**Background**

We supply pool equipment to a large manufacturer, which sells it under its own name and renegotiates our agreement every year. It wants a corded, tracked pool cleaning robot for private pools. Owners now brush and vacuum by hand. The robot must clean floor, walls and waterline unattended, and be easy to lift out and empty at the poolside.

**Goals**

- Clean a pool 12 m long, 6 m wide and up to 4 m deep within the supply's two-hour timer.
- Travel at 8 m/min or more, steer both ways and climb to the waterline.
- Scrub the surface, and filter at least 16 m³/h.
- Hold at least 5 litres of leaves, sand and fine silt.
- Let one person empty it without tools and see when it is full.

**Constraints**

- Volume: 20,000 a year. Keep the variety of tools and stock items low, so that supply stays steady from one agreement to the next.
- Supply: the existing poolside unit, 29 V and 150 W at most, through its 18 m floating cable of 11 mm diameter.
- Size, ready to carry: at most 480 mm wide, 420 mm long and 540 mm high.
- Mass: at most 12.5 kg, with the first length of cable.
- Lifting: it must bear 240 N when lifted out full of water, by hand or by its cable.
- Environment: chlorinated water at 5 to 40 °C, outdoor sun, IP68 at 4 m depth.
- Safety: a 12 mm test finger must not reach any pump rotor from outside.

## Design

**What the pool asks of the robot**

Four metres of water press with 0.039 MPa. The 240 N lift is 24.5 kg: an 11 kg robot with about 13 litres of trapped water. Floor and walls of the largest pool come to 72 + 144 = 216 m². The supply allows 150 W for everything.

**Keeping the thrust in the middle**

1. *One upright axial pump stands in the centre, with a basket in front and one behind.* Its upward jet presses the robot on the floor or wall. A single basket beside an offset pump would be simpler. With the jet 80 mm off the middle of the 300 mm wheelbase, however, one axle would get only 70/300 = 23% of the thrust.

2. *The impeller is 65 mm across and turns at 2,800 rpm.* Its three blades have a lead of 56 mm. Through 3,110 mm² that gives 29 m³/h without slip, or about 25 after the blades' thickness, so 16 m³/h leaves 36% for losses; what the filters and passages take is still to be calculated. It is PP-GF30. Fourteen vanes in the outlet take out the swirl and keep fingers out. Twelve would leave openings of 12.1 mm at the top and 11.7 mm at the foot, and a test finger's tapered tip could then reach the blades, which turn 12 mm below. Fourteen leave 10.4 mm at the top, and cost 6% of the outlet's area.

3. *Foam carries most of the weight in water.* Ten closed-cell floats sit in the handle, shoulders, rollers and under the bridge. I estimate 8 N left under water, with the sponge sleeves soaked. At 16 m³/h the jet leaves about 2,380 mm² at 1.87 m/s and presses with 4.44 kg/s × 1.87 = 8.3 N. Climbing then needs a friction coefficient near 1.0, or 0.7 at 19 m³/h. This is the narrowest margin in the design.

**Two tracks from one dry box**

4. *Each track has its own motor, and the robot steers by their difference.* Motors inside the rollers would shorten the drive, but would need two more sealed housings with leads through the axles. Both drive motors, the pump motor and the board therefore share one box. The drive motors lie end to end with 26 mm between them, and the pump's lower shaft passes through that gap in a tube.

5. *Gears bridge the 150 mm from the motor line to the axle.* Motors nearer the axle would take up basket room. A single idler would need a pitch diameter of 111 mm and would reach below the floor, so there are two idlers of 28 teeth, module 2. The 15-tooth pinion drives a 26-tooth ring on one wheel, and the track drives the other wheel.

6. *Drive figures.* 2.7 N m × 26/15, less about 5% a mesh, leaves 4 N m at the wheel. On a 39 mm radius that is 103 N a side, against 54 N for half the robot's weight in air. Grip limits the climb, not the motors. Speed is 70 × 15/26 = 40 rpm, or 9.9 m/min. Tooth force at the pinion is 2.7/0.015 = 180 N, so an idler's post carries 360 N. Chassis and side plate hold it at both ends, and a steel sleeve gives the idler its running surface.

7. *Soft rollers touch the pool.* Sponge sleeves 78 mm in diameter stand 1.2 mm below the TPU tracks. The rollers turn on fixed 12 mm axles of 316 stainless steel, in plain polymer bushes that run in water. The two rollers of an axle have 2 mm of end float; from 20 to 40 °C the plastic takes about 0.6 mm of it.

**Scrubbing without a fourth motor**

8. *An eccentric on the pump's lower shaft shakes a strip brush by 2 mm at 47 Hz.* The ratings already add up to 79 W for the pump, 67 W for the drives and 3 W for lights and logic: 149 W. A separate brush motor would have 1 W, less than the cable loses. The bristles cover about 220 mm, less two gaps of 8.5 mm at the inner screws, which the sponge sleeves also wipe.

**Keeping water out, and drawing it the right way**

9. *The box, its lid and its end caps are PBT-GF30.* Under 0.039 MPa the 3.5 mm lid, spanning 62 mm, sees about 0.5 × 0.039 × (62/3.5)² = 6 MPa. Each of the four shaft exits has two pressure-type lip seals, with grease between them.

10. *The covers lap each other.* The space round the baskets is under suction, so every open seam would bypass the floor intakes. Lids, fascias, shoulder panels and chassis flange overlap with gaps of about 0.2 mm.

**Lifting and emptying**

11. *Each basket lifts out by its latch.* The latch frees the basket and becomes its grip. The pump-side filter wall is a door that swings 94° to drop the debris. Flaps hold debris in when the pump stops. The lids are clear PC, with a blue lamp at each basket, so the filling shows.

12. *The handle is a hollow ASA bow that folds about 76° each way.* Between pivots 390 mm apart, 240 N × 390/4 = 23 N m acts at mid-span on a section 38 × 36 mm with 3 mm walls. That is about 6 MPa as a box, and somewhat more with its rounded belly. Each pivot carries 120 N on about 17 × 8 mm, or 0.9 MPa.

13. *The cable is clamped under the bridge.* The clamp bears on ribs. Below it the cable winds round the pump to its sealed plug, so the slack keeps a pull off the plug when the bridge bends.

**Making 20,000 a year with few tools**

- Side and end pieces fit both places by a half turn, so one tool serves both. The corner caps are the exception and need two.
- Injection moulding suits the shells at this volume. It asks for even walls, draft and cored bosses. Opaque covers in the sun are ASA; chassis, base plate and baskets are ABS; wheels and idlers are acetal.
- Bush seats in wheels and centre caps are reamed, and the end caps' seats are bored in line, because moulded draft would spoil the press fits.
- Pinions and eccentric are sintered stainless steel. Axles are turned from bright bar, and idler sleeves are sawn from tube.
- Felt, silicone flaps and gaskets are die cut. Floats are pressed in foam moulds.
- Bought: motors, seals, bushes, O-rings, sponge sleeves, lamps, plug and glands. Thread-forming screws are 3.5 mm in three lengths; machine screws are all M4 × 10.

**Order of assembly and service**

1. Build the drive cartridges and the pump lid. Fit the seals, cartridges and board to the box, plug in the leads, close it with twelve screws and test it for leaks.
2. Add collar, impeller and eccentric. Lower the unit into the chassis, then fit pinions, sleeves, idlers and drain flaps.
3. Fit brush, nozzles, gaskets and base plate from below.
4. Screw on the side plates, slide the axles into their forks and roll the tracks over the flanges.
5. Press on the two floats that lie under the bridge, then lower the joined handle, shoulders and bridge over them. Connect the plug and clamp the cable.
6. Fit side covers, fascias and corner caps, then the baskets and latches.

For service, the baskets lift out by hand. The base plate comes off with six screws and gives access to the brush.

**Check against the brief**

| Target | Verdict |
|---|---|
| 12 × 6 × 4 m in two hours | To be tested: 216 m² at 9.9 m/min × 0.22 m takes 99 min without overlap, which leaves little for turns. The route has to be worked out with its overlap; if that and the turns take more than the 21 min left, the brush must be wider or the gearing faster |
| 8 m/min | Met by calculation: 9.9 m/min, about 9.6 with the sponge compressed |
| Steering both ways | To be tested: on a 300 mm wheelbase the sleeves drag sideways in a turn |
| Climb to the waterline | Missed by calculation at 16 m³/h, and to be tested; weakest point, as whatever rises above the water loses its lift: one litre turns 8 N into 18 N, against 8.3 N of thrust. It needs more foam near the middle, though less than 8 N of lift so that the robot still sinks, and a narrower outlet with a faster jet, both worked out with the leading end in air; the jet costs flow and pump power, yet must leave 16 m³/h and stay within the 150 W |
| Scrubbing, 16 m³/h | To be tested, the flow with the narrower outlet and with the pump eased to 60 W |
| 5 litres | About 6 estimated; to be measured |
| Fine silt held | To be tested |
| Emptying without tools, visible filling | Met; the door's pull of about 40 N is to be tried with wet hands |
| 150 W at 29 V | Not yet shown, as it rests on the controller's limit: the ratings take 149 W at the robot, and even with 2.5 mm² cores the 18 m cable loses about 7 W more, so the controller eases the pump to hold the draw at 5 A. That is 5 × 29 = 145 W, and leaves 3% for errors of measurement. The draw is inferred from three motor currents and their duty, so their tolerances must be added up; if they exceed 3%, the limit must be lower or a shunt must read the supply current itself. With 6 W lost in the cable, 75 W in both tracks at their limit and 3 W in lights and logic, the pump keeps about 60 W |
| 480 × 420 × 540 mm | Met: about 434 × 380 × 490 |
| 12.5 kg | 11 kg estimated, with about 1 kg of cable; to be weighed |
| 240 N by handle | To be tested; the bow and pivots are lightly stressed, at 6 and 0.9 MPa against about 45 for ASA, but the 3.5 mm blue covers that carry the pivots, and their screws, need a sum too. Full, the robot weighs 24.5 kg, so whether it drains fast enough to lift easily is to be tried |
| 11 mm cable, 240 N | Relief, clamp and plug fit it; the pull is to be tested, and the bridge may give about 5 mm, for which the stress at its ribs and screws must first be calculated |
| IP68 at 4 m | To be tested |
| 5 to 40 °C, chlorine, sun | Roller end float holds; seals and ageing to be tested. At their ratings the motors shed about 42 W inside the plastic box, and how hot they get in water at 40 °C has to be worked out. The latch springs are 316 like the axles and screws, as 304 might pit before them |
| 12 mm finger | Missed with a basket out. At the outlet met by calculation, and to be tested: the finger stops at the vanes' upper edge, where the openings are 10.4 mm. It is that thick within 15 mm of its tip, and the blades turn about 23 mm below that edge, so some 8 mm remain. With a basket out, however, a hand can get at the slots in the pump's collar. They are about 11 mm wide, let the tip in by more than 10 mm and end 4.5 mm under the blades. Each slot needs a rib down its middle, which takes some of the pump's inlet area |
| Low variety | Partly met: twins share a tool, apart from the corner caps, but 52 kinds of piece are still made. Which can be merged must be settled before tools are ordered, starting with the corner caps |

The model that follows still has the wider outlet, the smaller floats and no ribs in the collar's slots. The climb and finger safety with a basket out hold up its release.

design.py (build123d, millimetres) builds the pieces and their assembly, and ends with product, the parts list, where each made piece names the folder of its shop programs. Its other words: bodies: what moves as one, the first standing still; joins: how the copies of a body hold; joints: a tree, each at 0 in the pose drawn; stops: copies that meet at the end of a range; loops: pins that close a linkage; couples: gears, screws, belts and cables; rolls: how it runs on the floor; springs: their two ends; cables: drawn only; order: each copy with the way it comes from, and how far; show: about six seconds of the product at work; along: threaded on before the wire is fixed; limbs: a latch, tab or flap that bends as part of its piece; yearly: how many are made in a year; spec: the ratings, loads, sizes and flows of such a product; drives: what moves each axis. Part 1 of 4:

FILE: design.py
"""Corded, tracked pool cleaning robot: two track drives, an axial pump and two top-lifted filter baskets."""

import math
from functools import cache

from build123d import *
from build123d.topology import SkipClean


# x runs across the robot and y along its travel. Side pieces are drawn at +x and end pieces at -y;
# their twins stand half a turn about z.
WALL, THIN_WALL = 3, 2.4  # the thin one lets a 9.5 screw engage two diameters
DRAFT, LEAST_DRAFT = 1.0, 0.6
SEAM, LAP_GAP = 0.3, 0.2  # gap between neighbouring covers, and in the laps that shut the suction bay
PILOT, CLEAR, BOSS, SCREW_HEAD = 2.9, 3.9, 7.6, 6.6  # hole, through hole, boss and head of a 3.5 thread-forming screw

# Running gear
AXLE_Y, AXLE_Z, AXLE_D, AXLE_HALF, AXLE_THREAD = 150, 39, 12, 198, 9
AXLE_TAP, AXLE_PITCH, AXLE_DRILL, AXLE_DRILL_DEPTH, AXLE_CHAMFER = 4, 0.7, 3.3, 13, 0.5
BUSH_D, BUSH_FLANGE, BUSH_LONG, KEY_X = 14, 20, 9, 141  # plain bushes; start of the keys between wheel and tube
BUSH_OVERSIZE, SEAT_STOCK = 0.04, 0.4  # a plastic bush is made so much larger than its H7 seat; a seat is moulded so much smaller
FOAM_D, FOAM_GRIP, FOAM_X = 78, 0.8, (22, 135)  # a sleeve grips its tube by so much a side
ROLLER_FLOAT_X, BARB = (13.3, 139.7), 0.6  # the barbs hold wheel, tube and cap together
TUBE_X, TUBE_R, TUBE_BORE_R, TUBE_FLANGE_D = (6, 154), 26.7, 23.3, 66  # radii at the outer end
TUBE_WINDOW_X, CAP_WINDOW_X = 145, 11
TRACK_X, TRACK_PITCH, TRACK_LUGS = (167.5, 186), 15, 14  # lugs round one wheel
TRACK_R, TRACK_THICK, TRACK_RIB, TRACK_TOOTH = 31.4, 4, 2.4, 3
TRACK_LUG, TRACK_GUIDE = (5.4, 7.4), 2.8  # width of a lug at tip and root, and of the rib that runs in the wheels' grooves
TRACK_HALF = AXLE_Y - 1.9  # as moulded in 95 Shore A; stretched over the wheels, it has about 35 N of tension
WHEEL_FLANGE_X, WHEEL_FLANGE_D, WHEEL_HUB_X = (186.5, 190.3), 75, 191.6
CENTRE_HUB_X, CENTRE_HUB_LONG = 1.6, 11.4  # the two rollers of an axle have 2 of end float; warm water takes 0.6
SUPPORT_Y, SUPPORT_Z, SUPPORT_X, SUPPORT_STUB = 50, 22, (168.2, 192.7), 9
SUPPORT_R, PLATE_X = SUPPORT_Z - (AXLE_Z - TRACK_R + TRACK_TOOTH + 0.1), (193, 196)

# Gear train
MODULE, PINION_TEETH, IDLER_TEETH, RING_TEETH, BACKLASH = 2, 15, 28, 26, 0.4
DRIVE_Z, GEAR_X, STUB_D, STUB_TIP_D, STUB_END = 62, (154.5, 164.5), 12, 9.75, 168.7
SLEEVE_X, SLEEVE_WALL, PINION_X = (153.3, 164.8), 1, (154, 165)  # of the steel sleeve that an idler turns on, and of the pinion
POST_RIBS, POST_RIB_X = [(-5, 5), (-5.3, 0)], 153.1  # beside the first and second idler; they carry a post's 360 N at full torque
SINTER_PLAY = 0.03  # a side, in the sintered pieces' bores
IDLER_ANGLE = -4  # of the first idler from the pinion
POST_SLOT = 1.6  # the side plate is located on one post; its other seats are this much longer than wide

# Hood: the arch of the white covers, as (y, z) in the middle and (y, z) at the side
HOOD_SIDE = 212
HOOD = [(0, 281, 0, 269), (33, 276, 27, 265), (58, 264, 46, 256.5), (89, 243, 72, 237), (132, 202, 106.5, 202),
        (147, 181, 119.5, 181), (164, 146, 133, 146), (178, 101, 144.5, 101), (187, 63, 151, 63)]
CREASE_Z, CREASE_STEP, SHOULDER_Z, LIP = 202, 1.2, 203, 12
DOME_RISE, DOME_FALL = 66, 49  # rise over the crease in the middle, and its loss at the lid's side
DOME_SHAPE = [1, 0.98, 0.895, 0.69, 0.36, 0]  # share of the rise, from the ridge to the crease
FLANK = [(200.5, 13), (201.5, 23), (203, 37), (203, 63), (203, 101), (204.5, 121), (209.5, 141), (214, 161), (215, 183), (215, 218), (214.5, 278)]
FLANK_CROWN, SKIRT_Z = 3, 22  # the flank falls away by the crown at each end
SKIRT_STEP, STEP_DEPTH = [(76, 15), (60, 35, 9)], 0.9  # half of the sunken strip along the skirt, as (y, z)
FASCIA = [(0, 98), (90, 99.5), (150, 103.5), (176, 109), (192, 120), (203.5, 135), (211, 155), (213.6, 181), (214, 208)]
RIM_X, NOTCH_X, NOTCH_Z = 177, 190, 243
LID_LOW, LID_CORNER, LID_CORNER_Z = 145, 34, 149

# Corner pods: the cap's outline as (y, z, spread of the pod below it)
CAP = [(82, 70, 11), (88, 85, 11), (102, 93, 11), (121, 95, 10.5), (141, 92.5, 8.5), (160, 87.5, 8), (174, 79, 8.5), (179, 60, 7.5),
       (173, 39, 7), (157, 23, 7.5), (137, 25, 10), (118, 31, 11), (100, 41, 11), (87, 55, 11)]
POD = [(218, -0.45, 1.4), (211.5, 0.24, 1.27), (204, 0.78, 1.1), (194, 1.08, 1), (148, 1.29, 1)]  # x, share of the spread, wall across the axle
POD_TOP, POD_FLOOR, POD_EDGE, FENDER_X = 211.5, 208.5, 196.5, 153
CAP_CROWN, CAP_RADIUS, CAP_CENTRE, CAP_SKIRT_Z = 217, 290, (140, 55), 82.5
CAP_HOOKS = [(91.5, 74, 1), (170.5, 61, -1), (164.5, 39, -1)]  # y, z, the way the barb points
CAP_CATCH_X = 202
POD_SCREW = (118, 55)

# Handle: stations as outer (x, z), inner (x, z) and half width
PIVOT_Z, PIVOT_D, HANDLE_LEAN = 255, 17, -1.5
HANDLE_STEP = [(50, 489, 52, 453, 19), (56, 489, 58, 451.5, 21), (61, 489, 64, 444, 28.5), (66, 489, 72, 431.5, 34.6)]
HANDLE_LEG = [HANDLE_STEP[-1], (86, 489, 88, 429.5, 35), (107, 488.5, 104, 427.5, 35.4), (132, 483.5, 121, 422, 35.9), (152, 470, 133, 412, 36.3),
              (165.5, 449, 140, 397, 36.3), (172, 415, 143.5, 373, 34.5), (177, 368, 146, 343, 31), (181, 318, 147.5, 308, 27),
              (182.5, 281, 148.5, 278, 24.4), (183, 259, 149, 259, 23), (183, 247, 150.5, 247, 21), (183, 239.5, 154, 239.5, 16),
              (183, 235.5, 161, 235.5, 9)]
HANDLE_COVER_X, HANDLE_COVER_THICK = 107, 3.5
HANDLE_WELL, HANDLE_WELL_X = (22.5, 471), 84  # y, z and floor of the wells in the blue covers
HANDLE_LOW_SCREW, LEG_WELL_D, DRILL_POINT = (307, 153), 8.5, 118  # z and floor of the well in each leg
HANDLE_FLOAT_X = (75, 126)

# Bridge and shoulders
BRIDGE_Y, BRIDGE_X, BRIDGE_SKIRT, OUTLET_X, DECK_Z = 52, 182, 22, 60, 246
BRIDGE_STEP_Y, BRIDGE_RIB = 55.8, (42, 104, 221)  # the skirts step out under the lids; y, half length and z of the ribs
OUTLET_DISH, DISH_DEPTH = 79, 1.2
OUTLET_D, DUCT_Z, VANES, VANE_Z, VANE_THICK = 68, 224, 14, 253, 3  # a 12 mm finger stops at the vanes' upper edge, its tip short of the blades
OUTLET_SCREWS = [(sx * 44, sy * 34) for sx in (1, -1) for sy in (1, -1)]
CABLE_X, CABLE_D, CABLE_HOLE, CABLE_TILT = -68, 11, 27, 12  # the plug passes the hole
RELIEF_D, RELIEF_BORE, RELIEF_HIGH, RELIEF_TAIL = 24, CABLE_D - 0.4, 50, 15
CLAMP_Z, CLAMP_HALF, CLAMP_SCREW, CLAMP_RIB = (201, 212, 224), 23, 14.5, 18  # foot, screws and top of the cable's clamp; its sizes along x
PANEL_X, RECESS_X, SLEEVE_END = 182, 191, 199
SHOULDER_SCREWS = [(30, 208), (-30, 208)]
COVER_SCREWS, SIDE_GATE_Y = [(78, 186), (-78, 186)], 14
PANEL_SCREWS = [(75, 139), (-75, 139)]
FASCIA_SCREWS, FASCIA_SCREW_Z = [(105, 146), (0, 154), (-105, 146)], 133  # x, and y of the boss's end
FLOAT_THICK = 21
TRIM_FLOAT, TRIM_FLOAT_HALF = [(106, 236), (174, 210)], 48  # x and z along its top
TRIM_PEG, TRIM_PEGS = (11, 36), [(160, 24), (160, -24)]  # width and height of the crossed ribs that it is pressed on
PIVOT_KEY = (2.4, 5)  # diameter of the pivot cap's two pins, and their distance from the axis

# Chassis
TUB_X, TUB_Z, TUB_WALL, FLANGE_Z = 143, 24, 3, 123
TUB_END = [(103, 24), (107.5, 62), (146, 126)]  # y, z up the end wall
TUB_SLOT, TUB_SLOT_X = 16.4, 165
DRAIN_Y, DRAIN_Z, DRAIN_X = -70, 37, 149
DRAIN_SCREWS = [(DRAIN_Y + way * 9, DRAIN_Z + 13) for way in (1, -1)]

# Underside
BASE_Z, BASE_X, BASE_Y, GASKET = 10, 148, 94, 3
NOZZLE_AT, NOZZLE_SIZE, NOZZLE_POST, NOZZLE_TRAVEL = (-61, -71), (124, 27), (-61, -42), 6
BASE_SCREWS = [(15, -82), (-15, 82), (130, -38), (-130, 38), (130, 38), (-130, -38)]
BRUSH_HALF, BRUSH_WIDE, BRUSH_Z, BRUSH_BACK, BRUSH_SCREWS = 120, 12, 15.5, 2.2, (-115, -40, 40, 115)  # z and thickness of the strip's back
BRUSH_SPIGOT = 1.8  # a washer seats on it, and squeezes the strip's back 18%
BRUSH_FORK = (24, 12, 5, 0.7)  # x, length, height and lead-in of the chassis' two forks, which guide the carrier beside its yoke
BRUSH_RELIEF = (10, 8, 1)  # length, width and depth of the hollow in the strip's back, under the eccentric's screw
BRISTLE_D, BRISTLE_PITCH, BRISTLE_PRESS = 1.5, 5, 0.2  # the tips reach so far below the sleeves, which sink 1 more under the working load
ECCENTRIC, ECCENTRIC_D, ECCENTRIC_Z = 1, 14, (19.7, 23.7)  # on the pump motor's lower shaft

# Baskets
BASKET_BACK, BASKET_X, BASKET_FRONT, BASKET_KNEE, BASKET_TOP_Y = 56, 129, 97, 62, 137
BASKET_WALL, BASKET_INSET, BASKET_FLANGE, BASKET_LIFT, FILTER, FILTER_FRAME = 2.2, 6.2, 13, 400, 1.5, 2  # inset from the lid's outline
BASKET_SEAM, BASKET_LAP, DOOR_GAP = -72, -81, 0.15  # y where basket and door meet, and to which the door laps
DOOR_PIVOT, DOOR_HEEL, DOOR_SWING, DOOR_PIN = (-92.4, 34), 4.6, 94, (4, 12)  # the door's floor turns round the basket's heel
DOOR_TAB, DOOR_BARB, TAB_SWING = (-104, 185, 196), (-98, -93, 190.5, 0.8), 4  # tip and heights; y, y, z and catch of its barb
FINGER_POCKET, FINGER_DEPTH = (32, 150, 184), 16
FELT_SEAL_Y = -59.3  # a wall under the lid presses 0.4 into the door's felt
NECK_AT, NECK_SIZE, NECK_Z, INLET_LUG, FLAP = (NOZZLE_AT[0], -73.6), (120, 19), 47, 7.7, 1.5
FLAP_SPIGOT = (5.4, 1.2)  # a flap's washer seats on it, and squeezes the flap 20%
FLAP_SCREWS = [(NOZZLE_AT[0] + way * 35, -89.5) for way in (1, -1)]
POCKET = [(-60, -71, 5), (-44, -129, 11), (44, -129, 11), (60, -71, 5)]
POCKET_Z, BAY, HOOK_WINDOW = 192, (16, -61), (1.7, 193.5, 212.3)  # floor; half width and y of the bay; half width and heights of a hook's slot
LATCH = [(-56, -77, 3), (-42, -125, 10), (42, -125, 10), (56, -77, 3)]
LATCH_HOLE = [(-40, -98, 4), (-33, -115, 5), (33, -115, 5), (40, -98, 4)]
LATCH_Y, LATCH_Z, LATCH_WEB_X, LATCH_REST = -82, 232, 9.5, 204.5
LATCH_STUB, LATCH_STUB_D, LATCH_EAR, LATCH_NICK = 63, 6, (50, 54), (47.6, 49.4, -81)  # x of the stubs' ends, of their ears, and the nicks
LATCH_RIB = (-83.4, 1.2, 225, 228.5)  # y and thickness of the rib from ear to ear, and z of its foot at the hooks and at the ears
LATCH_BRACE = (29, -96.5)  # where two of its braces meet on the wall of the finger hole
KEEPER_AT, STUB_ROOF_X = (60.6, -88.1), 60.5  # a screw's head shuts the way by which a stub came in
KEEPER_Z = LATCH_Z - LATCH_STUB_D / 2 - 0.15
LATCH_HOOK = [(-85, 255), (-77.3, 255), (-76.8, 233.5), (-63.3, 233.5), (-63, 214), (-58.5, 207.2), (-51.9, 206.7), (-47.8, 211.3), (-46.5, 210.2),
              (-49, 204.6), (-53, 200), (-62, 200), (-84, 226)]
SPRING_Y, SPRING_Z, SPRING_D, SPRING_WIRE, SPRING_FREE = -67.5, (208, 231), 7, 0.7, 29
LID_TAB = (55, 10, 5)  # x, width and length of the two marks at the lid's back edge
LIGHT_X, LIGHT_Z, LIGHT_D, LIGHT_FOOT = 56, 135, 34, (12, -22, 121)

# Sealed motor unit
BOX_X, BOX_Y, BOX_Z, BOX_WALL, BOX_FLANGE, BOX_CORNER = 112, 35, (33, 110), 4, 11.5, 9
BOX_SCREWS = [(sx * x, sy * y) for x, y in ((28, BOX_Y + 6.5), (84, BOX_Y + 6.5), (BOX_X + 5, BOX_Y - 2.4)) for sx in (1, -1) for sy in (1, -1)]
PROP_X, PROP_Y, PROP_Z = 60, 55.7, (45, 146)  # fins that back the baskets' doors against the suction
BOX_FEET = [(sx * 92, sy * 20) for sx in (1, -1) for sy in (1, -1)]
MOTOR_X, MOTOR_D, MOTOR_LONG, MOTOR_PCD, MOTOR_BOSS, SHAFT_D, SHAFT_FLAT, SHAFT_END = 121, 42, 108, 35, 25, 8, 7, 164.7
MOUNT, SEAL, NOSE_D, NOSE_LONG = 4, (22, 7), 26.6, 18.5  # plate that a motor is screwed to; a seal's diameter and width; the seals' housing
SEAL_OVERSIZE, SEAL_SEAT = 0.2, 2  # a seal is made so much larger than its H8 bore (ISO 6194); depth of a motor's spigot
NECK_D, NECK_END, SHAFT_BUSH = 16, 152.5, (10, 15, 7.5)  # the end cap carries the shaft in a bush beside the pinion
CAP_SCREWS = [(sy * 22, sz * 22) for sy in (1, -1) for sz in (1, -1)]
PUMP_Z, PUMP_D, PUMP_LONG, TOWER_D, TOWER_WALL = 190, 57, 100, 66, 3
PUMP_TAIL = (16, 5)  # diameter and length of the pump motor's rear spigot
COLLAR_SCREW, COLLAR_Z, COLLAR_BORE = 26, 200, 61
SOCKET_D, SOCKET_Z = 73.4, (222.5, 229)  # the collar's mouth, which centres the duct on the impeller
IMPELLER_Z, IMPELLER_D, IMPELLER_RISE, BLADES, BLADE_SWEEP, BLADE_THICK, PUMP_SHAFT_END = 224, 65, 17, 3, 110, 16, 239  # sweep and thickness in degrees
PUMP_SHAFT_LOW = ECCENTRIC_Z[0] + 0.3 - PUMP_Z  # from the motor's face
LIGHT_GLANDS, PLUG_HIGH = [(-96, 14), (-96, -14)], 58
SUPPLY_X = 88  # the socket stands across the pump from the cable's clamp, so that the cable lies slack between them
BOARD_AT, BOARD_SIZE, BOARD_THICK, BOARD_RADIUS, BOARD_HOLE_D = (69, 0, 87), (72, 61), 1.6, 2, 3.7
BOARD_PLUGS = {"supply": (-27, -6), "pump": (-27, 7), "right drive": (-12, 23), "left drive": (-12, -23), "rear light": (6, 23),
               "front light": (6, -23)}
BOARD_HOLES = [(sx * 28, sy * 26) for sx in (1, -1) for sy in (1, -1)]

SUBTRACT, INTERSECT = Mode.SUBTRACT, Mode.INTERSECT
X, Y, Z = Vector(1, 0, 0), Vector(0, 1, 0), Vector(0, 0, 1)
HALF_TURN = Rot(0, 0, 180)


# ---------------------------------------------------------------- sketches and plain features
def tan(degrees):
    return math.tan(math.radians(degrees))


def polar(r, degrees, centre=(0, 0)):
    return centre[0] + r * math.cos(math.radians(degrees)), centre[1] + r * math.sin(math.radians(degrees))


def at_x(x):
    """Sketch plane with coordinates (y, z); it looks along +x."""
    return Plane((x, 0, 0), x_dir=Y, z_dir=X)


def at_y(y):
    """Sketch plane with coordinates (x, z); it looks along -y."""
    return Plane((0, y, 0), x_dir=X, z_dir=-Y)


def at_z(z):
    return Plane.XY.offset(z)


def face_on(plane, edges):
    face = Face(Wire(edges))
    return plane * (face if face.normal_at().Z > 0 else -face)


def sketch(plane, points):
    """A face through corners (u, v) or (u, v, radius)."""
    corners, edges, ends = [Vector(*p[:2]) for p in points], [], []
    for k, p in enumerate(corners):
        radius = points[k][2] if len(points[k]) > 2 else 0
        back, on = (corners[k - 1] - p).normalized(), (corners[(k + 1) % len(corners)] - p).normalized()
        half = math.radians(back.get_angle(on)) / 2
        ends.append((p + back * radius / math.tan(half), p + (back + on).normalized() * radius * (1 / math.sin(half) - 1),
                     p + on * radius / math.tan(half)) if radius else (p, None, p))
    for (a, middle, b), following in zip(ends, ends[1:] + ends[:1]):
        if middle is not None:
            edges.append(Edge.make_three_point_arc(a, middle, b))
        if (following[0] - b).length > 1e-6:
            edges.append(Edge.make_line(b, following[0]))
    return face_on(plane, edges)


def curved(plane, curve, corners):
    """A face bounded by a spline through curve and straight lines through corners."""
    run = [curve[-1], *corners, curve[0]]
    return face_on(plane, [Edge.make_spline([Vector(*p) for p in curve]), *(Edge.make_line(a, b) for a, b in zip(run, run[1:]))])


def disc(plane, d, centre=(0, 0)):
    return plane * (Pos(*centre) * Face(Wire.make_circle(d / 2)))


def rect(u0, u1, v0, v1, r=0):
    (u0, u1), (v0, v1) = sorted((u0, u1)), sorted((v0, v1))
    return [(u0, v0, r), (u1, v0, r), (u1, v1, r), (u0, v1, r)]


def centred(centre, width, height, r=0):
    return rect(centre[0] - width / 2, centre[0] + width / 2, centre[1] - height / 2, centre[1] + height / 2, r)


def shifted(points, by, closed=False):
    """The points moved to the left of their run by a distance, or by one distance each."""
    out, last = [], len(points) - 1
    for k, p in enumerate(points):
        d = by[k] if isinstance(by, list) else by
        before = points[k - 1] if closed or k else None
        after = points[(k + 1) % len(points)] if closed or k < last else None
        ways = [(Vector(*b[:2]) - Vector(*a[:2])).normalized() for a, b in ((before, p), (p, after)) if a and b]
        way = (ways[0] + ways[-1]).normalized()
        reach = d / way.dot(ways[0])
        out.append((p[0] - way.Y * reach, p[1] + way.X * reach))
    return out


def inset(points, by):
    """A convex outline that runs anticlockwise, drawn in by a distance."""
    return [(*q, max(p[2] - by, 0.5) if len(p) > 2 and p[2] else 0) for p, q in zip(points, shifted(points, by, True))]


def both_sides(half):
    """A curve that starts on the axis, with its mirror image before it."""
    return [(-u, v) for u, v in half[:0:-1]] + list(half)


def pad(face, height, draft=0):
    """A prism on a sketch; a negative height goes backwards, and the draft narrows it on its way."""
    way = face.normal_at() * height
    return Solid.extrude_taper(face if height > 0 else -face, way, draft) if draft else Solid.extrude(face, way)


def peg(start, way, length, d, draft=0):
    """A pin, boss or hole of diameter d at its start, narrowing by the draft."""
    plane = Plane(start, z_dir=way)
    return Solid.make_cone(d / 2, d / 2 - length * tan(draft), length, plane) if draft else Solid.make_cylinder(d / 2, length, plane)


def pilot(start, way, depth):
    """The cored hole in which a 3.5 screw forms its thread."""
    return peg(start, way, depth, PILOT, LEAST_DRAFT)


def brick(x0, x1, y0, y1, z0, z1):
    return Solid.make_box(abs(x1 - x0), abs(y1 - y0), abs(z1 - z0), Plane((min(x0, x1), min(y0, y1), min(z0, z1))))


def skin(faces, ruled=False):
    return Solid.make_loft([f.outer_wire() for f in faces], ruled)


def common(first, *others):
    for other in others:
        first = Compound(first.intersect(other).solids())
    return first


# ---------------------------------------------------------------- the skin
def arch(x):
    """Half of the hood's arch at x, from the ridge down."""
    share = (x / HOOD_SIDE) ** 2
    return [(y0 + (y1 - y0) * share, z0 + (z1 - z0) * share) for y0, z0, y1, z1 in HOOD]


@cache
def hood(depth=0):
    """All that lies more than depth under the hood."""
    def section(x):
        curve = shifted(both_sides(arch(x)), -depth)
        return curved(at_x(x), curve, [(curve[-1][0], 0), (curve[0][0], 0)])
    return skin([section(x) for x in (-225, -112.5, 0, 112.5, 225)])


def dome_z(x, y):
    """Height of the dome that bridge and lids form."""
    place = min(abs(y) / arch(x)[4][0] * 5, 4.999)
    k, t = int(place), place % 1
    share = DOME_SHAPE[k] * (1 - t) + DOME_SHAPE[k + 1] * t
    return CREASE_Z + (DOME_RISE - DOME_FALL * (x / RIM_X) ** 2) * share


def dome_section(x, depth=0):
    band = arch(x)[4:8]
    top = [(y, dome_z(x, y)) for y in (band[0][0] * k / 5 for k in range(5))]
    run = [Vector(*p) for p in shifted(both_sides(top + band), -depth)]
    steps = [Vector(CREASE_STEP * (depth == 0 or k < 3), 0) for k in range(4)]
    rear, front = [p + step for p, step in zip(run[-4:], steps[::-1])], [p - step for p, step in zip(run, steps)]
    ledges = [Edge.make_line(front[-1], run[3]), Edge.make_line(run[-4], rear[0])] if depth == 0 else []
    return face_on(at_x(x), [Edge.make_spline(front), *ledges[:1], Edge.make_spline(run[3:-3], parameters=list(range(11))), *ledges[1:],
                             Edge.make_spline(rear), Edge.make_line(rear[-1], front[0])])


@cache
def dome(depth=0):
    """All that lies more than depth under the dome and, below the crease, under the lids' fronts, which stand a step proud."""
    return skin([dome_section(x, depth) for x in (-190, -95, 0, 95, 190)])


@cache
def flank(depth=0):
    """All that lies more than depth behind the side face."""
    def section(y):
        fall = FLANK_CROWN * (y / 160) ** 2
        curve = shifted([(x - fall * min(max((z - 60) / 120, 0.25), 1), z) for x, z in FLANK], depth)
        return curved(at_y(y), curve, [(140, curve[-1][1]), (140, curve[0][1])])
    return skin([section(y) for y in (-170, 0, 170)])


def cap_outline(x, end, share=0.0, grow=0.0):
    """The corner cap's outline at x, spread out toward the pod's foot; end is 1 at the rear and -1 at the front."""
    points = shifted(CAP, [spread * share + grow for _, _, spread in CAP], True)
    return face_on(at_x(x), [Edge.make_spline([Vector(end * y, z) for y, z in points], periodic=True, parameters=list(range(len(CAP) + 1)))])


@cache
def pod(end, depth=0):
    """The pod over a wheel; inboard, its top runs on as the fender."""
    sections = [cap_outline(x, end, share, -depth * wall) for x, share, wall in POD]
    sides = [f for part in (sections[:-1], sections[-2:]) for f in skin(part).faces() if f.geom_type != GeomType.PLANE]
    return Solid(Shell([sections[0], *sides, sections[-1]])).fix()


@cache
def cap_sector(end, grow=0):
    """The end of a pod that its cap wraps round."""
    def section(x, narrow):
        g = grow - narrow
        return sketch(at_x(x), [(end * y, z) for y, z in [(150 - g, CAP_SKIRT_Z + g), (200, CAP_SKIRT_Z + g), (200, 0), (168 - g, 0), (150 - g, 29)]])
    return skin([section(190, 2.5), section(220, -0.5)], True)


@cache
def fascia_outline(depth=0):
    def section(y, draft):
        curve = shifted(both_sides(FASCIA), depth + draft)
        return curved(at_y(y), curve, [])
    return skin([section(-195, 95 * tan(DRAFT)), section(-80, -20 * tan(DRAFT))], True)


def lid_outline(y, depth=0, top=290):
    """The U between the fascia's arms, drawn in by depth."""
    x, r = RIM_X - depth, LID_CORNER - depth
    side, corner, low = Vector(x, LID_CORNER_Z + LID_CORNER), Vector(RIM_X - LID_CORNER, LID_CORNER_Z + LID_CORNER), Vector(0, LID_LOW + depth)
    slope = math.degrees(math.atan(2 * (LID_CORNER_Z - LID_LOW) / corner.X))
    foot, middle, rise = (Vector(*polar(r, a, (corner.X, corner.Y))) for a in (slope - 90, -45, -DRAFT))
    head = Vector(rise.X + (top - side.Y) * tan(0.6), top)
    flip = lambda p: Vector(-p.X, p.Y)
    return face_on(at_y(y), [Edge.make_three_point_arc(flip(foot), low, foot), Edge.make_three_point_arc(foot, middle, rise),
                             Edge.make_line(rise, head),
                             Edge.make_line(head, flip(head)), Edge.make_line(flip(head), flip(rise)),
                             Edge.make_three_point_arc(flip(rise), flip(middle), flip(foot))])


def lid_prism(y0, y1, depth0, depth1):
    return skin([lid_outline(y0, depth0), lid_outline(y1, depth1)], True)


def handle_section(station, depth=0.0, side=1):
    """The handle's D: a crowned back on the outer side, a round belly on the inner; depth draws it in."""
    xo, zo, xi, zi, half = station
    origin, way = Vector(side * xo, 0, zo), Vector(side * (xi - xo), 0, zi - zo)
    w, deep, v0, r = half - depth, way.length - depth, 0.45 * depth, 0.6 if depth else 2.2
    spot = lambda u, v: origin + Y * u + way.normalized() * v
    start = v0 + 0.7 + r
    belly = [(w, start), (0.935 * w, start + 0.45 * (deep - start)), (0.72 * w, start + 0.85 * (deep - start)), (0, deep)]
    belly += [(-u, v) for u, v in belly[2::-1]]
    corner = lambda s: Edge.make_three_point_arc(spot(s * (w - r), v0 + 0.7), spot(s * (w - 0.29 * r), v0 + 0.7 + 0.29 * r), spot(s * w, start))
    ways = [(way.normalized() * s - Y * 0.13).normalized() * deep * 0.5 for s in (1, -1)]
    return Wire([Edge.make_three_point_arc(spot(r - w, v0 + 0.7), spot(0, v0), spot(w - r, v0 + 0.7)), corner(1),
                 Edge.make_spline([spot(*p) for p in belly], ways, parameters=list(range(7)), scale=False), corner(-1)])


@cache
def handle_body(depth=0):
    """The whole bow, or the room that lies more than depth inside it."""
    share = depth / WALL
    step = [(xo + 2 * share, zo, xi + 2 * share, zi, w) for xo, zo, xi, zi, w in HANDLE_STEP]
    lift = [0] * (len(HANDLE_LEG) - 4) + [0.8, 1.8, 2.5]
    leg = [step[-1], *((xo, zo + up * share, xi, zi + up * share, w) for (xo, zo, xi, zi, w), up in zip(HANDLE_LEG[1:], lift))]
    waist = (0, step[0][1], 0, step[0][3] + 0.6 * share, step[0][4] - 0.6 * share)
    faces = []
    for side in (1, -1):
        lofts = [Solid.make_loft([handle_section(s, depth, side) for s in (waist, step[0])], True),
                 Solid.make_loft([handle_section(s, depth, side) for s in step]),
                 Solid.make_loft([handle_section(s, depth, side) for s in leg])]
        faces += [f for solid in lofts for f in solid.faces() if len(f.edges()) != 4 or f.geom_type != GeomType.PLANE or f.center().Z < PIVOT_Z]
    return Solid(Shell(faces)).fix()


@cache
def handle_cover_zone(depth=HANDLE_COVER_THICK, start=HANDLE_COVER_X):
    """All that lies outside the joint between the handle and its blue cover."""
    path = shifted([s[:2] for s in HANDLE_LEG[1:-3]] + [(HANDLE_LEG[-1][0], 225)], -depth)[1:]
    return pad(curved(at_y(60), [(start, path[0][1])] + path[1:], [(230, 225), (230, 530), (start, 530)]), 120)


# ---------------------------------------------------------------- outer covers
def side_cover_keep():
    """What the side cover keeps of the skin, seen from the front."""
    edge = [(POD_EDGE, 0), (POD_EDGE, 80.5), (194, 83.5), (FENDER_X, 86, 7), (FENDER_X, 109), (178, 114), (190, 125), (203, 153),
            (206, SHOULDER_Z - SEAM)]
    return pad(sketch(at_y(210), edge + [(230, SHOULDER_Z - SEAM + 0.4), (230, 0)]), 420)


@cache
def side_cover_body(depth=0):
    panel = common(flank(depth), hood(LIP + SEAM + depth), brick(145, 230, -200, 200, SKIRT_Z if not depth else 12, 230))
    pods = [common(pod(end, depth), brick(150, POD_FLOOR - depth if depth else POD_TOP, -200, 200, -10, 130)) for end in (1, -1)]
    return panel.fuse(*pods)


def blended(depth, radius):
    """The side cover's body with the flank running smoothly into the pods."""
    body = side_cover_body(depth)
    on_flank = lambda p: 199 < p.X + depth < 205 and 30 < p.Z < 110 and abs(p.Y) < 115
    return body.fillet(radius, [e for e in body.edges().filter_by(GeomType.BSPLINE) if on_flank(e @ 0.5) and e.length > 30])


def cap_relief(end):
    """Where the pod gives way to the cap's skirt."""
    return cap_sector(end, SEAM) - pad(cap_outline(185, end, grow=-3.5), 40)


def hook_slot(y, z, way):
    """Opening in the pod's floor for a hook of the cap: the barb catches behind its inner edge."""
    return rect(y - way * (5 if abs(y) < 150 else 8), y - way * 1.9, z - 4.3, z + 4.3)


def gate_pocket(y):
    """Room behind the seam of side and shoulder cover for the scar of the other one's gate"""
    return brick(210, 214.1, y - 5, y + 5, SHOULDER_Z - 1, SHOULDER_Z + 1)


def make_side_cover():
    with BuildPart() as cover:
        add(blended(0, 6))
        add(blended(WALL, 5), mode=SUBTRACT)
        add(side_cover_keep(), mode=INTERSECT)
        strip = sketch(at_x(204), SKIRT_STEP + [(-y, *rest) for y, *rest in SKIRT_STEP[::-1]])
        add(pad(strip, -5, 30) - flank(STEP_DEPTH), mode=SUBTRACT)
        extrude([cap_outline(POD_FLOOR, end, grow=1.3) for end in (1, -1)], 6, mode=SUBTRACT)  # seats of the caps
        hooks = [(end * y, z, end * way) for end in (1, -1) for y, z, way in CAP_HOOKS]
        ribs = [sketch(at_x(POD_FLOOR - 1), rect(y - way * 2.4, y + way * 0.4, z - 3.8, z + 3.8)) for y, z, way in hooks]  # catches
        extrude(ribs, CAP_CATCH_X - POD_FLOOR + 1)
        extrude([sketch(at_x(CAP_CATCH_X - 1), hook_slot(*hook)) for hook in hooks], 12, mode=SUBTRACT)
        add([peg((POD_FLOOR - 4, end * POD_SCREW[0], POD_SCREW[1]), X, 6, CLEAR) for end in (1, -1)], mode=SUBTRACT)
        add([peg((212.2, y, z), -X, 212.2 - PANEL_X - WALL, BOSS + 0.4, LEAST_DRAFT) for y, z in COVER_SCREWS])
        add([pilot((PANEL_X + WALL, y, z), X, 25.5) for y, z in COVER_SCREWS], mode=SUBTRACT)
        add(gate_pocket(0), mode=SUBTRACT)
        with SkipClean():
            add([cap_relief(end) for end in (1, -1)], clean=False, mode=SUBTRACT)
    return cover.part


def shoulder_keep():
    edge = [(RIM_X, SHOULDER_Z + 0.4), (RIM_X, NOTCH_Z), (NOTCH_X, NOTCH_Z + 0.5), (NOTCH_X, 280), (230, 280), (230, SHOULDER_Z - 0.1)]
    return pad(sketch(at_y(150), edge), 300)


@cache
def shoulder_body(depth=0):
    return common(flank(depth), hood(depth), brick(170, 230, -150, 150, 190, 290))


def make_shoulder_cover():
    with BuildPart() as cover:
        add(shoulder_body())
        fillet([e for e in cover.edges() if e.center().X > 205 and e.center().Z > 230], 2)
        add(shoulder_body(WALL), mode=SUBTRACT)
        add(shoulder_keep(), mode=INTERSECT)
        for y, z in SHOULDER_SCREWS:
            add(peg((213.2, y, z), -X, 213.2 - PANEL_X - WALL, BOSS + 0.4, LEAST_DRAFT))
            add(pilot((PANEL_X + WALL, y, z), X, 25.5), mode=SUBTRACT)
        add(gate_pocket(SIDE_GATE_Y), mode=SUBTRACT)
    return cover.part


@cache
def fascia_body(depth=0):
    return common(hood(depth), fascia_outline(depth))


def make_fascia():
    with BuildPart() as fascia:
        add(fascia_body())
        add(fascia_body(WALL), mode=SUBTRACT)
        add(hood(LIP), mode=SUBTRACT)
        extrude(lid_outline(-70), 130, mode=SUBTRACT)
        ledge = lid_prism(-180, -100, -2.6, -1.7) - lid_prism(-181, -99, 2.6, 3.5)  # the lid's edge laps it
        add(common(ledge, dome(WALL + LAP_GAP) - dome(WALL + LAP_GAP + THIN_WALL), brick(-190, 190, -180, -100, 130, CREASE_Z - 5)))
        lip = pad(sketch(at_y(-170), rect(-RIM_X, RIM_X, FLANGE_Z - 2.65, FLANGE_Z - 0.05)), -40, 0.55)  # it laps the chassis' flange
        add(common(lip, hood(1) - hood(WALL + 4.5)))
        add(brick(-230, 230, -200, -60, SHOULDER_Z - SEAM, 220), mode=SUBTRACT)
        for x, y in FASCIA_SCREWS:
            add(common(peg((x, -y - 20, FASCIA_SCREW_Z), Y, 20, BOSS + 0.4, LEAST_DRAFT), hood(1)))
            add(pilot((x, -y, FASCIA_SCREW_Z), -Y, 11), mode=SUBTRACT)
    return fascia.part


def cap_crown(end, depth=0):
    return Solid.make_sphere(CAP_RADIUS - depth, Plane((CAP_CROWN - CAP_RADIUS, end * CAP_CENTRE[0], CAP_CENTRE[1])), -30, 30, 60).rotate(
        Axis((CAP_CROWN - CAP_RADIUS, end * CAP_CENTRE[0], 0), Z), -30)


def cap_body(end, depth=0):
    return common(pod(end, depth), cap_crown(end, depth))


def cap_keep(end, grow=1.0):
    """The cap's plate, and its skirt round the end of the pod."""
    return pad(cap_outline(POD_FLOOR, end, grow=grow), 11) + common(cap_sector(end), brick(POD_EDGE, 225, -210, 210, -5, 100))


def cap_window(y, z, way):
    """The window over a hook, through which the mould forms its barb."""
    return pad(sketch(at_x(CAP_CATCH_X - 0.1), rect(y - way * 2.5, y + way * 2, z - 4.5, z + 4.5, 0.6)), 30, -LEAST_DRAFT)


def corner_cap(end):
    with BuildPart() as cap:
        add(cap_body(end))
        fillet([e for e in cap.edges() if e.center().X > 210], 2.5)
        add(cap_body(end, 2.2), mode=SUBTRACT)
        add(cap_keep(end), mode=INTERSECT)
        for y, z, way in CAP_HOOKS:
            y, way = end * y, end * way
            hook = [(216, y - way * 4.3), (CAP_CATCH_X - 2.6, y - way * 3.7), (CAP_CATCH_X - 2.6, y - way * 2.7), (CAP_CATCH_X - 0.6, y - way * 1.4),
                    (CAP_CATCH_X - 0.1, y - way * 1.4), (CAP_CATCH_X - 0.1, y - way * 2.4), (216, y - way * 2.4)]
            add(common(pad(sketch(at_z(z - 4), hook), 8), pad(sketch(at_x(217), centred((y, z), 12, 7.2)), -20, LEAST_DRAFT), cap_crown(end, 1)))
            add(cap_window(y, z, way), mode=SUBTRACT)
    return cap.part


def make_corner_cap_a():
    return corner_cap(-1)


def make_corner_cap_b():
    return corner_cap(1)


def panel_recess(grow=0):
    """The hollow in which the handle's foot swings."""
    low = NOTCH_Z - grow
    return face_on(at_x(PANEL_X - 1), [Edge.make_three_point_arc((-90, low + 8), (0, low - 15), (90, low + 8)),
                                       *(Edge.make_line(a, b)
                                         for a, b in (((90, low + 8), (90, 290)), ((90, 290), (-90, 290)), ((-90, 290), (-90, low + 8))))])


def panel_slab(depth):
    """All that lies inboard of the shoulder panel's face, moved outward by depth."""
    recess = panel_recess(depth)
    return brick(150, PANEL_X + depth, -200, 200, 100, 300) + skin([recess, Pos(RECESS_X - PANEL_X + 1 + depth, 0, 0.5) * recess], True)


def lid_ledge(end):
    """It laps under the lid's side edge"""
    under = dome_section(RIM_X - 0.8, WALL + LAP_GAP).edges().sort_by(Axis.Z)[-1]
    ys = [BRIDGE_STEP_Y + LAP_GAP, 68, 80, 92, 105]
    top = [(end * y, under.intersect(at_y(-y)).vertices()[0].Z) for y in ys]
    def section(x, thinner):
        ends = [thinner * end, 0, 0, 0, -thinner * end]
        return sketch(at_x(x), [(y + d, z - thinner) for (y, z), d in zip(top, ends)] + [(y + d, z - 2 + thinner) for (y, z), d in zip(top, ends)][::-1])
    return skin([section(PANEL_X + 1, -0.1), section(RIM_X - 3.2, 0.01)], True)


def make_shoulder_panel():
    with BuildPart() as panel:
        add(panel_slab(WALL))
        add(panel_slab(0), mode=SUBTRACT)
        add(common(hood(WALL + 0.04), brick(160, 220, -200, 200, FLANGE_Z + TUB_WALL, 290)), mode=INTERSECT)  # its edge carries the cover's rim
        add(peg((RECESS_X + 1, 0, PIVOT_Z), X, SLEEVE_END - RECESS_X - 1, 22.5, LEAST_DRAFT))  # bearing of the handle
        add(peg((RECESS_X - 1, 0, PIVOT_Z), X, 12, PIVOT_D + 0.4, LEAST_DRAFT), mode=SUBTRACT)
        for y, z in PANEL_SCREWS:
            add(peg((PANEL_X + 1, y, z), X, 11, BOSS, LEAST_DRAFT))
            add(pilot((PANEL_X + 12, y, z), -X, 13), mode=SUBTRACT)
        add([peg((PANEL_X - 1, y, z), X, 5, CLEAR) for y, z in SHOULDER_SCREWS + COVER_SCREWS], mode=SUBTRACT)
        for end in (1, -1):  # ledges that shut the suction bay beside the lids
            top = [(end * y, dome_z(RIM_X, y) - 0.4) for y in (BRIDGE_Y + SEAM, 68.5, 91, 105)]
            add(pad(sketch(at_x(PANEL_X + 1), top + [(y, z - thick) for (y, z), thick in zip(top, (2.2, 4, 4, 4))][::-1]), RIM_X + 0.1 - PANEL_X - 1, LEAST_DRAFT))
            add(lid_ledge(end))
        for y, z in ((26, 253), (52, 243)):  # flooding slots
            extrude([sketch(at_x(RECESS_X - 1), centred((end * y, z), 3, 7)) for end in (1, -1)], 5, mode=SUBTRACT)
    return panel.part


def bridge_plan(depth=0, wide=BRIDGE_Y):
    """The bridge seen from above. Its skirts lean in toward the top; its ends are upright outside."""
    lean, half = 80 * tan(0.6), BRIDGE_X
    ends = lean if depth else 0
    return skin([sketch(at_z(190), rect(depth - half, half - depth, depth - wide, wide - depth)),
                 sketch(at_z(270), rect(depth - half + ends, half - depth - ends, depth - wide + lean, wide - depth - lean))], True)


def bridge_well(grow=0):
    return pad(sketch(at_z(275), rect(-OUTLET_X - 0.3 - grow, OUTLET_X + 0.3 + grow, -70, 70)), DECK_Z - grow - 275, 0.6)


def bridge_arch():
    """The opening under the bridge's skirts."""
    top = [(x, dome_z(x, BRIDGE_Y) - BRIDGE_SKIRT) for x in (0, 50, 100, 150)]
    return pad(curved(at_y(70), both_sides(top), [(156, 185), (-156, 185)]), 140)


RELIEF_Z = dome_z(CABLE_X, 0)


def cable_frame():
    return Pos(CABLE_X, 0, RELIEF_Z)


def barb_room(depth):
    return common(peg((CABLE_X, 0, DECK_Z - 6), Z, 30, CABLE_HOLE + 6, DRAFT),
                  cable_frame() * Rot(0, -CABLE_TILT, 0) * brick(-30, 30, -30, 30, -40, -depth))


def cable_way():
    """The hole for the strain relief, across the seam of bridge and outlet cover, and the room for its barb."""
    return [peg((CABLE_X, 0, DECK_Z - 6), Z, 30, CABLE_HOLE), barb_room(WALL + 0.2)]


def bridge_catch():
    """The tongue under the skirt; a latch's hook bears on its bevel, square to the latch's pivot."""
    profile = [(-53.5, 244), (-53.5, 240.5), (-51.3, 240.5), (-50.95, 208.7), (-49.4, 210.4), (-48.9, 244)]
    tongue = common(pad(sketch(at_x(-15), profile), 30), pad(sketch(at_z(244), rect(-14, 14, -60, -40)), -40, DRAFT))
    rib = lambda x, z, half, y: sketch(at_z(z), rect(x - half, x + half, -50, y))
    return tongue + [skin([rib(x, DECK_Z - 2, 1.2, -39), rib(x, 213, 0.8, -47.5)], True) for x in (4.5, -4.5)]


@cache
def bridge_body(depth=0):
    step = common(dome(depth + WALL + LAP_GAP), bridge_plan(depth, BRIDGE_STEP_Y))
    return common(dome(depth), bridge_plan(depth)) + step - bridge_well(depth)

def bridge_ribs():
    """Two long ribs, and two across them, carry the pull on the cable's clamp"""
    y, half, low = BRIDGE_RIB
    ribs = [rect(-half, half, way * y - 1.2, way * y + 1.2) for way in (1, -1)]
    ribs += [rect(CABLE_X + way * CLAMP_RIB - 1, CABLE_X + way * CLAMP_RIB + 1, -y, y) for way in (1, -1)]
    return [common(pad(sketch(at_z(low), rib), 45, -0.55), dome(1.5)) - bridge_well(1.5) for rib in ribs]


def make_bridge():
    with BuildPart() as bridge:
        add(bridge_body())
        add(bridge_body(WALL), mode=SUBTRACT)
        add(bridge_arch(), mode=SUBTRACT)
        add(brick(-200, 200, -60, 60, 180, 199), mode=SUBTRACT)
        add([bridge_catch(), HALF_TURN * bridge_catch(), *bridge_ribs()])
        add(brick(-4, 4, -BRIDGE_STEP_Y - 1, 4 - BRIDGE_STEP_Y, DECK_Z - 0.6, DECK_Z + 1), mode=SUBTRACT)  # for the outlet cover's gate scar
        add(peg((0, 0, DECK_Z - 1), -Z, DECK_Z - 1 - DUCT_Z, OUTLET_D + 5.4, 0.6))  # duct round the impeller
        add(peg((0, 0, DECK_Z + 1), -Z, 30, OUTLET_D + 0.5, 0.6), mode=SUBTRACT)
        add([peg((x, y, DECK_Z + 1), -Z, 5, CLEAR) for x, y in OUTLET_SCREWS], mode=SUBTRACT)
        add(cable_way(), mode=SUBTRACT)
        add([peg((-200, y, z), X, 400, CLEAR) for y, z in SHOULDER_SCREWS], mode=SUBTRACT)
    return bridge.part


@cache
def outlet_body(depth=0):
    def plan(wide):
        return pad(sketch(at_z(DECK_Z - depth), centred((0, 0), 2 * (OUTLET_X - SEAM - depth), 2 * (wide - 0.6 - depth))), 30, 0.6)
    return common(dome(depth), plan(BRIDGE_Y)) + common(dome(depth + WALL + LAP_GAP), plan(BRIDGE_STEP_Y))


def make_outlet_cover():
    with BuildPart() as cover:
        add(outlet_body())
        add(outlet_body(WALL), mode=SUBTRACT)
        add(common(peg((0, 0, 271), -Z, 271 - DECK_Z, OUTLET_D + 6, 0.6), dome(1)))
        add(peg((0, 0, 268), -Z, 8, OUTLET_DISH + 4, 30) - dome(DISH_DEPTH), mode=SUBTRACT)
        add([peg((0, 0, VANE_Z), way, 18, OUTLET_D + 0.6, -0.6) for way in (Z, -Z)] + cable_way(), mode=SUBTRACT)
        with BuildPart(mode=Mode.PRIVATE) as grille:  # the vanes take the swirl out of the jet
            with BuildSketch(at_z(VANE_Z)):
                with PolarLocations(21.7, VANES):
                    Rectangle(27.6, VANE_THICK)
            extrude(amount=15, taper=1)
            add(peg((0, 0, VANE_Z), Z, 15, 18, 1))
            add(peg((0, 0, VANE_Z - 1), Z, 12, 13.5, 1), mode=SUBTRACT)
        add(common(grille.part, dome(DISH_DEPTH + 0.1)))
        for x, y in OUTLET_SCREWS:
            add(common(peg((x, y, 268), -Z, 268 - DECK_Z, BOSS + 0.4, LEAST_DRAFT), dome(1)))
            add(pilot((x, y, DECK_Z), Z, 13), mode=SUBTRACT)
    return cover.part


def leg_hole(side):
    z, floor = HANDLE_LOW_SCREW
    return peg((side * (floor + WALL), 0, z), -X * side, 11, CLEAR + 0.1, LEAST_DRAFT)


LEG_WELL_END = HANDLE_LOW_SCREW[1] - (LEG_WELL_D - SCREW_HEAD) / 2 / tan(DRILL_POINT / 2)  # the rim of the screw's head seats on the drill's cone


def make_handle(drilled=True):
    z, floor = HANDLE_LOW_SCREW
    with BuildPart() as handle:
        add(handle_body())
        roof = both_sides([(0, 485), (200, 485 + 200 * tan(LEAST_DRAFT)), (200, 200)])  # draft of the hollow's top
        add(common(handle_body(WALL), pad(sketch(at_y(50), roof), 100)), mode=SUBTRACT)
        for side in (1, -1):
            add(handle_cover_zone() if side > 0 else HALF_TURN * handle_cover_zone(), mode=SUBTRACT)
            add(common(peg((side * 144, 0, z), X * side, floor + WALL - 144, 13, 0.6), handle_body(1.2)))
            add(leg_hole(side), mode=SUBTRACT)
            if drilled:  # the screw well in the belly of the leg
                well = [(140, 0), (LEG_WELL_END + LEG_WELL_D / 2 / tan(DRILL_POINT / 2), 0), (LEG_WELL_END, LEG_WELL_D / 2), (140, LEG_WELL_D / 2)]
                revolve(sketch(at_z(z), [(side * x, r) for x, r in well]), Axis((0, 0, z), X), mode=SUBTRACT)
            rib = pad(sketch(at_x(side * 56), rect(-1.2, 1.2, 420, 446)), side * (HANDLE_FLOAT_X[0] - 56), 0.6)  # stop of the float
            add(common(rib, handle_body(1.2)))
            for y in (HANDLE_WELL[0], -HANDLE_WELL[0]):
                add(common(peg((side * 54, y, HANDLE_WELL[1]), X * side, HANDLE_WELL_X - WALL - 54, BOSS + 0.4, LEAST_DRAFT), handle_body(1.2)))
                add(pilot((side * (HANDLE_WELL_X - WALL), y, HANDLE_WELL[1]), -X * side, 19), mode=SUBTRACT)
    return handle.part


def handle_wells():
    return [peg((170, y, HANDLE_WELL[1]), -X, 170 - HANDLE_WELL_X, 9.8, 0.6) for y in (HANDLE_WELL[0], -HANDLE_WELL[0])]


def make_handle_cover():
    z, floor = HANDLE_LOW_SCREW
    foot, end = HANDLE_LEG[-1][0], SLEEVE_END + 2
    with BuildPart() as cover:
        add(handle_body())
        add(handle_cover_zone(HANDLE_COVER_THICK - 0.05, HANDLE_COVER_X + SEAM), mode=INTERSECT)
        for y in (HANDLE_WELL[0], -HANDLE_WELL[0]):
            add(common(peg((162, y, HANDLE_WELL[1]), -X, 162 - HANDLE_WELL_X + WALL, 13.2, 0.6), handle_body(1.2)))
            add(peg((HANDLE_WELL_X + 1, y, HANDLE_WELL[1]), -X, 5, CLEAR), mode=SUBTRACT)
        add(handle_wells(), mode=SUBTRACT)
        rib = pad(sketch(at_x(170), rect(-1.2, 1.2, 455, 472)), HANDLE_FLOAT_X[1] - 170, LEAST_DRAFT)  # stop of the float
        add(common(rib, handle_body(1.2)))
        add(peg((179, 0, z), -X, 179 - floor - WALL, BOSS + 0.3, LEAST_DRAFT))
        add(pilot((floor + WALL, 0, z), X, 21), mode=SUBTRACT)
        add(peg((foot - 2, 0, PIVOT_Z), X, RECESS_X - 0.03 - foot + 2, PIVOT_D + 2.6, LEAST_DRAFT))  # stub; its shoulder bears on the panel
        add(peg((RECESS_X - 1, 0, PIVOT_Z), X, end - RECESS_X + 1, PIVOT_D + 0.15, LEAST_DRAFT))
        add(peg((foot - 6, 0, PIVOT_Z), X, end - WALL - foot + 6, 12.6, 0.6), mode=SUBTRACT)
        add(peg((end - 1, 0, PIVOT_Z), -X, 10, BOSS - 0.4, 0.6))
        add(pilot((end, 0, PIVOT_Z), -X, 9.4), mode=SUBTRACT)
        add([peg((end, way * PIVOT_KEY[1], PIVOT_Z), -X, 2.4, PIVOT_KEY[0] + 0.2, DRAFT) for way in (1, -1)], mode=SUBTRACT)
        add(peg((foot + 1, 0, PIVOT_Z - 13.5), -X, 7, 4, DRAFT), mode=SUBTRACT)  # the handle floods and drains here
    return cover.part


def make_pivot_cap():  # squeezes the friction washer; its pins keep the torque off the screw
    with BuildPart() as cap:
        add(peg((0, 0, 0), X, THIN_WALL, 22, DRAFT))
        add([peg((0, way * PIVOT_KEY[1], 0), -X, 2.2, PIVOT_KEY[0], DRAFT) for way in (1, -1)])
        add(peg((0, 0, 0), X, THIN_WALL, CLEAR), mode=SUBTRACT)
    return cap.part


def make_strain_relief():
    tilt = Rot(0, -CABLE_TILT, 0)
    with BuildPart() as relief:
        revolve(sketch(Plane.XZ, [(0, -4), (RELIEF_D / 2, -4), (RELIEF_D / 2, 4), (9.2, RELIEF_HIGH, 1), (0, RELIEF_HIGH)]), Axis.Z)
        add(tilt * brick(-20, 20, -20, 20, -12, -2), mode=SUBTRACT)
        revolve(tilt * sketch(Plane.XZ, [(0, 0), (22, 0), (22, 2.4, 1.5), (15, 3), (14, 6.5, 1.5), (0, 6.5)]),
                Axis(Plane(tilt).origin, Plane(tilt).z_dir))
        add(common(peg((0, 0, 4), -Z, 12, CABLE_HOLE), tilt * brick(-20, 20, -20, 20, -5, 1)))
        revolve(tilt * sketch(Plane.XZ, [(0, -WALL - 0.3), (15.5, -WALL - 0.3), (15.5, -WALL - 1.3), (13, -10), (0, -10)]),
                Axis(Plane(tilt).origin, Plane(tilt).z_dir))
        add(peg((0, 0, -6), -Z, RELIEF_Z - 6 - CLAMP_Z[1], RELIEF_TAIL))  # the clamp grips it
        add(peg((0, 0, -60), Z, 120, RELIEF_BORE), mode=SUBTRACT)
        for k in range(7):  # slots, crossed from one level to the next
            z = 11 + 5.4 * k
            add([Rot(0, 0, 90 * k + turn) * brick(2.5, 16, -16, 16, z, z + 2) for turn in (0, 180)], mode=SUBTRACT)
    return relief.part


def make_cable_clamp():
    """One of two like halves. They squeeze the strain relief's tail, bite into the cable under it, and bear on the bridge's ribs"""
    low, middle, top = CLAMP_Z
    grip, bore, tooth = RELIEF_TAIL / 2 - 0.4, CABLE_D / 2, CABLE_D / 2 - 0.5
    teeth = [point for z in (low + 2.5, low + 7) for point in ((bore, z - 1.2), (tooth, z - 0.3), (tooth, z + 0.3), (bore, z + 1.2))]
    with BuildPart() as clamp:
        revolve(sketch(Plane.XZ, [(0, low), (bore + 3, low), (bore + 3, middle - 4), (grip + 3, middle - 2), (grip + 3, top), (0, top)]), Axis.Z, -180)
        extrude(sketch(Plane.XZ, rect(-CLAMP_HALF, CLAMP_HALF, low, top, 2)), WALL)
        add([peg((CLAMP_SCREW, 0, middle), -Y, 13, BOSS + 0.3, DRAFT), peg((-CLAMP_SCREW, 0, middle), -Y, 4.5, BOSS + 0.3, DRAFT)])
        revolve(sketch(Plane.XZ, [(0, low), (bore, low), *teeth, (bore, middle), (grip, middle), (grip, top), (0, top)]), Axis.Z, mode=SUBTRACT)
        add([pilot((CLAMP_SCREW, 0, middle), -Y, 13), peg((-CLAMP_SCREW, 0, middle), -Y, 4.5, CLEAR)], mode=SUBTRACT)
        extrude([sketch(Plane.XZ, rect(way * CLAMP_RIB - 1.4, way * CLAMP_RIB + 1.4, BRIDGE_RIB[2], top + 1)) for way in (1, -1)], WALL, mode=SUBTRACT)
    return clamp.part


def make_handle_float():
    (y, z), (x0, x1) = HANDLE_WELL, HANDLE_FLOAT_X
    with BuildPart() as block:
        extrude(sketch(at_x(x0), rect(-29, 29, 438.5, 481, 16)), x1 - x0, taper=DRAFT)
        for way in (1, -1):  # stepped grooves for the cover's wells and the handle's bosses
            for reach, start in ((7.2, HANDLE_WELL_X - WALL), (5.2, x0)):
                extrude(sketch(at_x(x1), rect(way * (y - reach), way * 45, z - reach, z + 25, 4)), start - x1, taper=DRAFT, mode=SUBTRACT)
    return block.part


def make_trim_float():  # with the other floats it leaves the robot under 8 N heavy in water, with the sleeves soaked
    (x0, z0), (x1, z1) = TRIM_FLOAT
    foot = FLANGE_Z + TUB_WALL
    with BuildPart() as block:
        extrude(sketch(at_z(foot), rect(x0, x1, -TRIM_FLOAT_HALF, TRIM_FLOAT_HALF, 10)), z0 - foot, taper=LEAST_DRAFT)
        extrude(sketch(at_y(50), [(x0, z0), (x1, z1), (x1, z0)]), 100, mode=SUBTRACT)
        add([peg((x, y, foot), Z, TRIM_PEG[1] + 2, TRIM_PEG[0] - 0.8, LEAST_DRAFT) for x, y in TRIM_PEGS], mode=SUBTRACT)
    return block.part


def make_body_float():
    with BuildPart() as block:
        extrude(sketch(at_x(PANEL_X + WALL), [(-116, 149, 4), (116, 149, 4), (98, 192, 20), (70, 224, 8), (-70, 224, 8), (-98, 192, 20)]),
                FLOAT_THICK, taper=DRAFT)
        add([peg((PANEL_X, y, z), X, 30, BOSS + 0.6) for y, z in SHOULDER_SCREWS + COVER_SCREWS], mode=SUBTRACT)
    return block.part


# ---------------------------------------------------------------- filter baskets
def back_plane(depth=0):
    """The door's wall as a sketch plane with coordinates (x, z); it looks into the basket."""
    return at_y(-BASKET_BACK - depth)


def slope_plane(depth=0):
    """The sloping outer wall as a sketch plane, from its knee up; it looks out of the basket."""
    return Plane((0, -BASKET_FRONT, BASKET_KNEE), x_dir=X, z_dir=Vector(0, BASKET_KNEE - LID_CORNER_Z, BASKET_FRONT - BASKET_TOP_Y)).offset(-depth)


def lid_trim():
    """The lid's outline: 0.8 from the rims at its sides, 0.4 from the fascia below."""
    return Pos(0, 0, -0.4) * pad(lid_outline(-BRIDGE_Y - SEAM, 0.8), 150)


def lid_pocket(grow=0):
    """The latch's pocket, with a bay for its hook and spring."""
    plan = sketch(at_z(265), inset(POCKET, -grow - 0.5))
    bay = sketch(at_z(265), rect(-BAY[0] - grow, BAY[0] + grow, BAY[1] + min(grow, 1.8), -80, 2))
    return pad(plan, POCKET_Z - grow - 265, 0.6) + pad(bay, POCKET_Z - grow - 265, 0.6)


def hook_slots():
    """Narrow, so that little water passes the intakes by."""
    half, low, high = HOOK_WINDOW
    return [brick(x - half, x + half, -50, -64, low, high) for x in (LATCH_WEB_X, -LATCH_WEB_X)]


def stub_slots(side):
    """A stub of the latch drops down a well and slides back under a roof, which the mould forms from below."""
    r, y = LATCH_STUB_D / 2 + 0.15, KEEPER_AT[1]
    floor, end, half = LATCH_Z - r, LATCH_STUB + 1.2, SCREW_HEAD / 2 + 0.2
    from_above = [pad(sketch(at_z(floor), rect(side * 52, side * STUB_ROOF_X, y, LATCH_Y + r)), 20, -LEAST_DRAFT),
                  pad(sketch(at_z(floor), rect(side * 52, side * end, y - half, y + half, 1.6)), 20, -LEAST_DRAFT)]
    return from_above, pad(sketch(at_z(LATCH_Z + r), rect(side * STUB_ROOF_X, side * end, y + half, LATCH_Y + r)), -19, -LEAST_DRAFT)
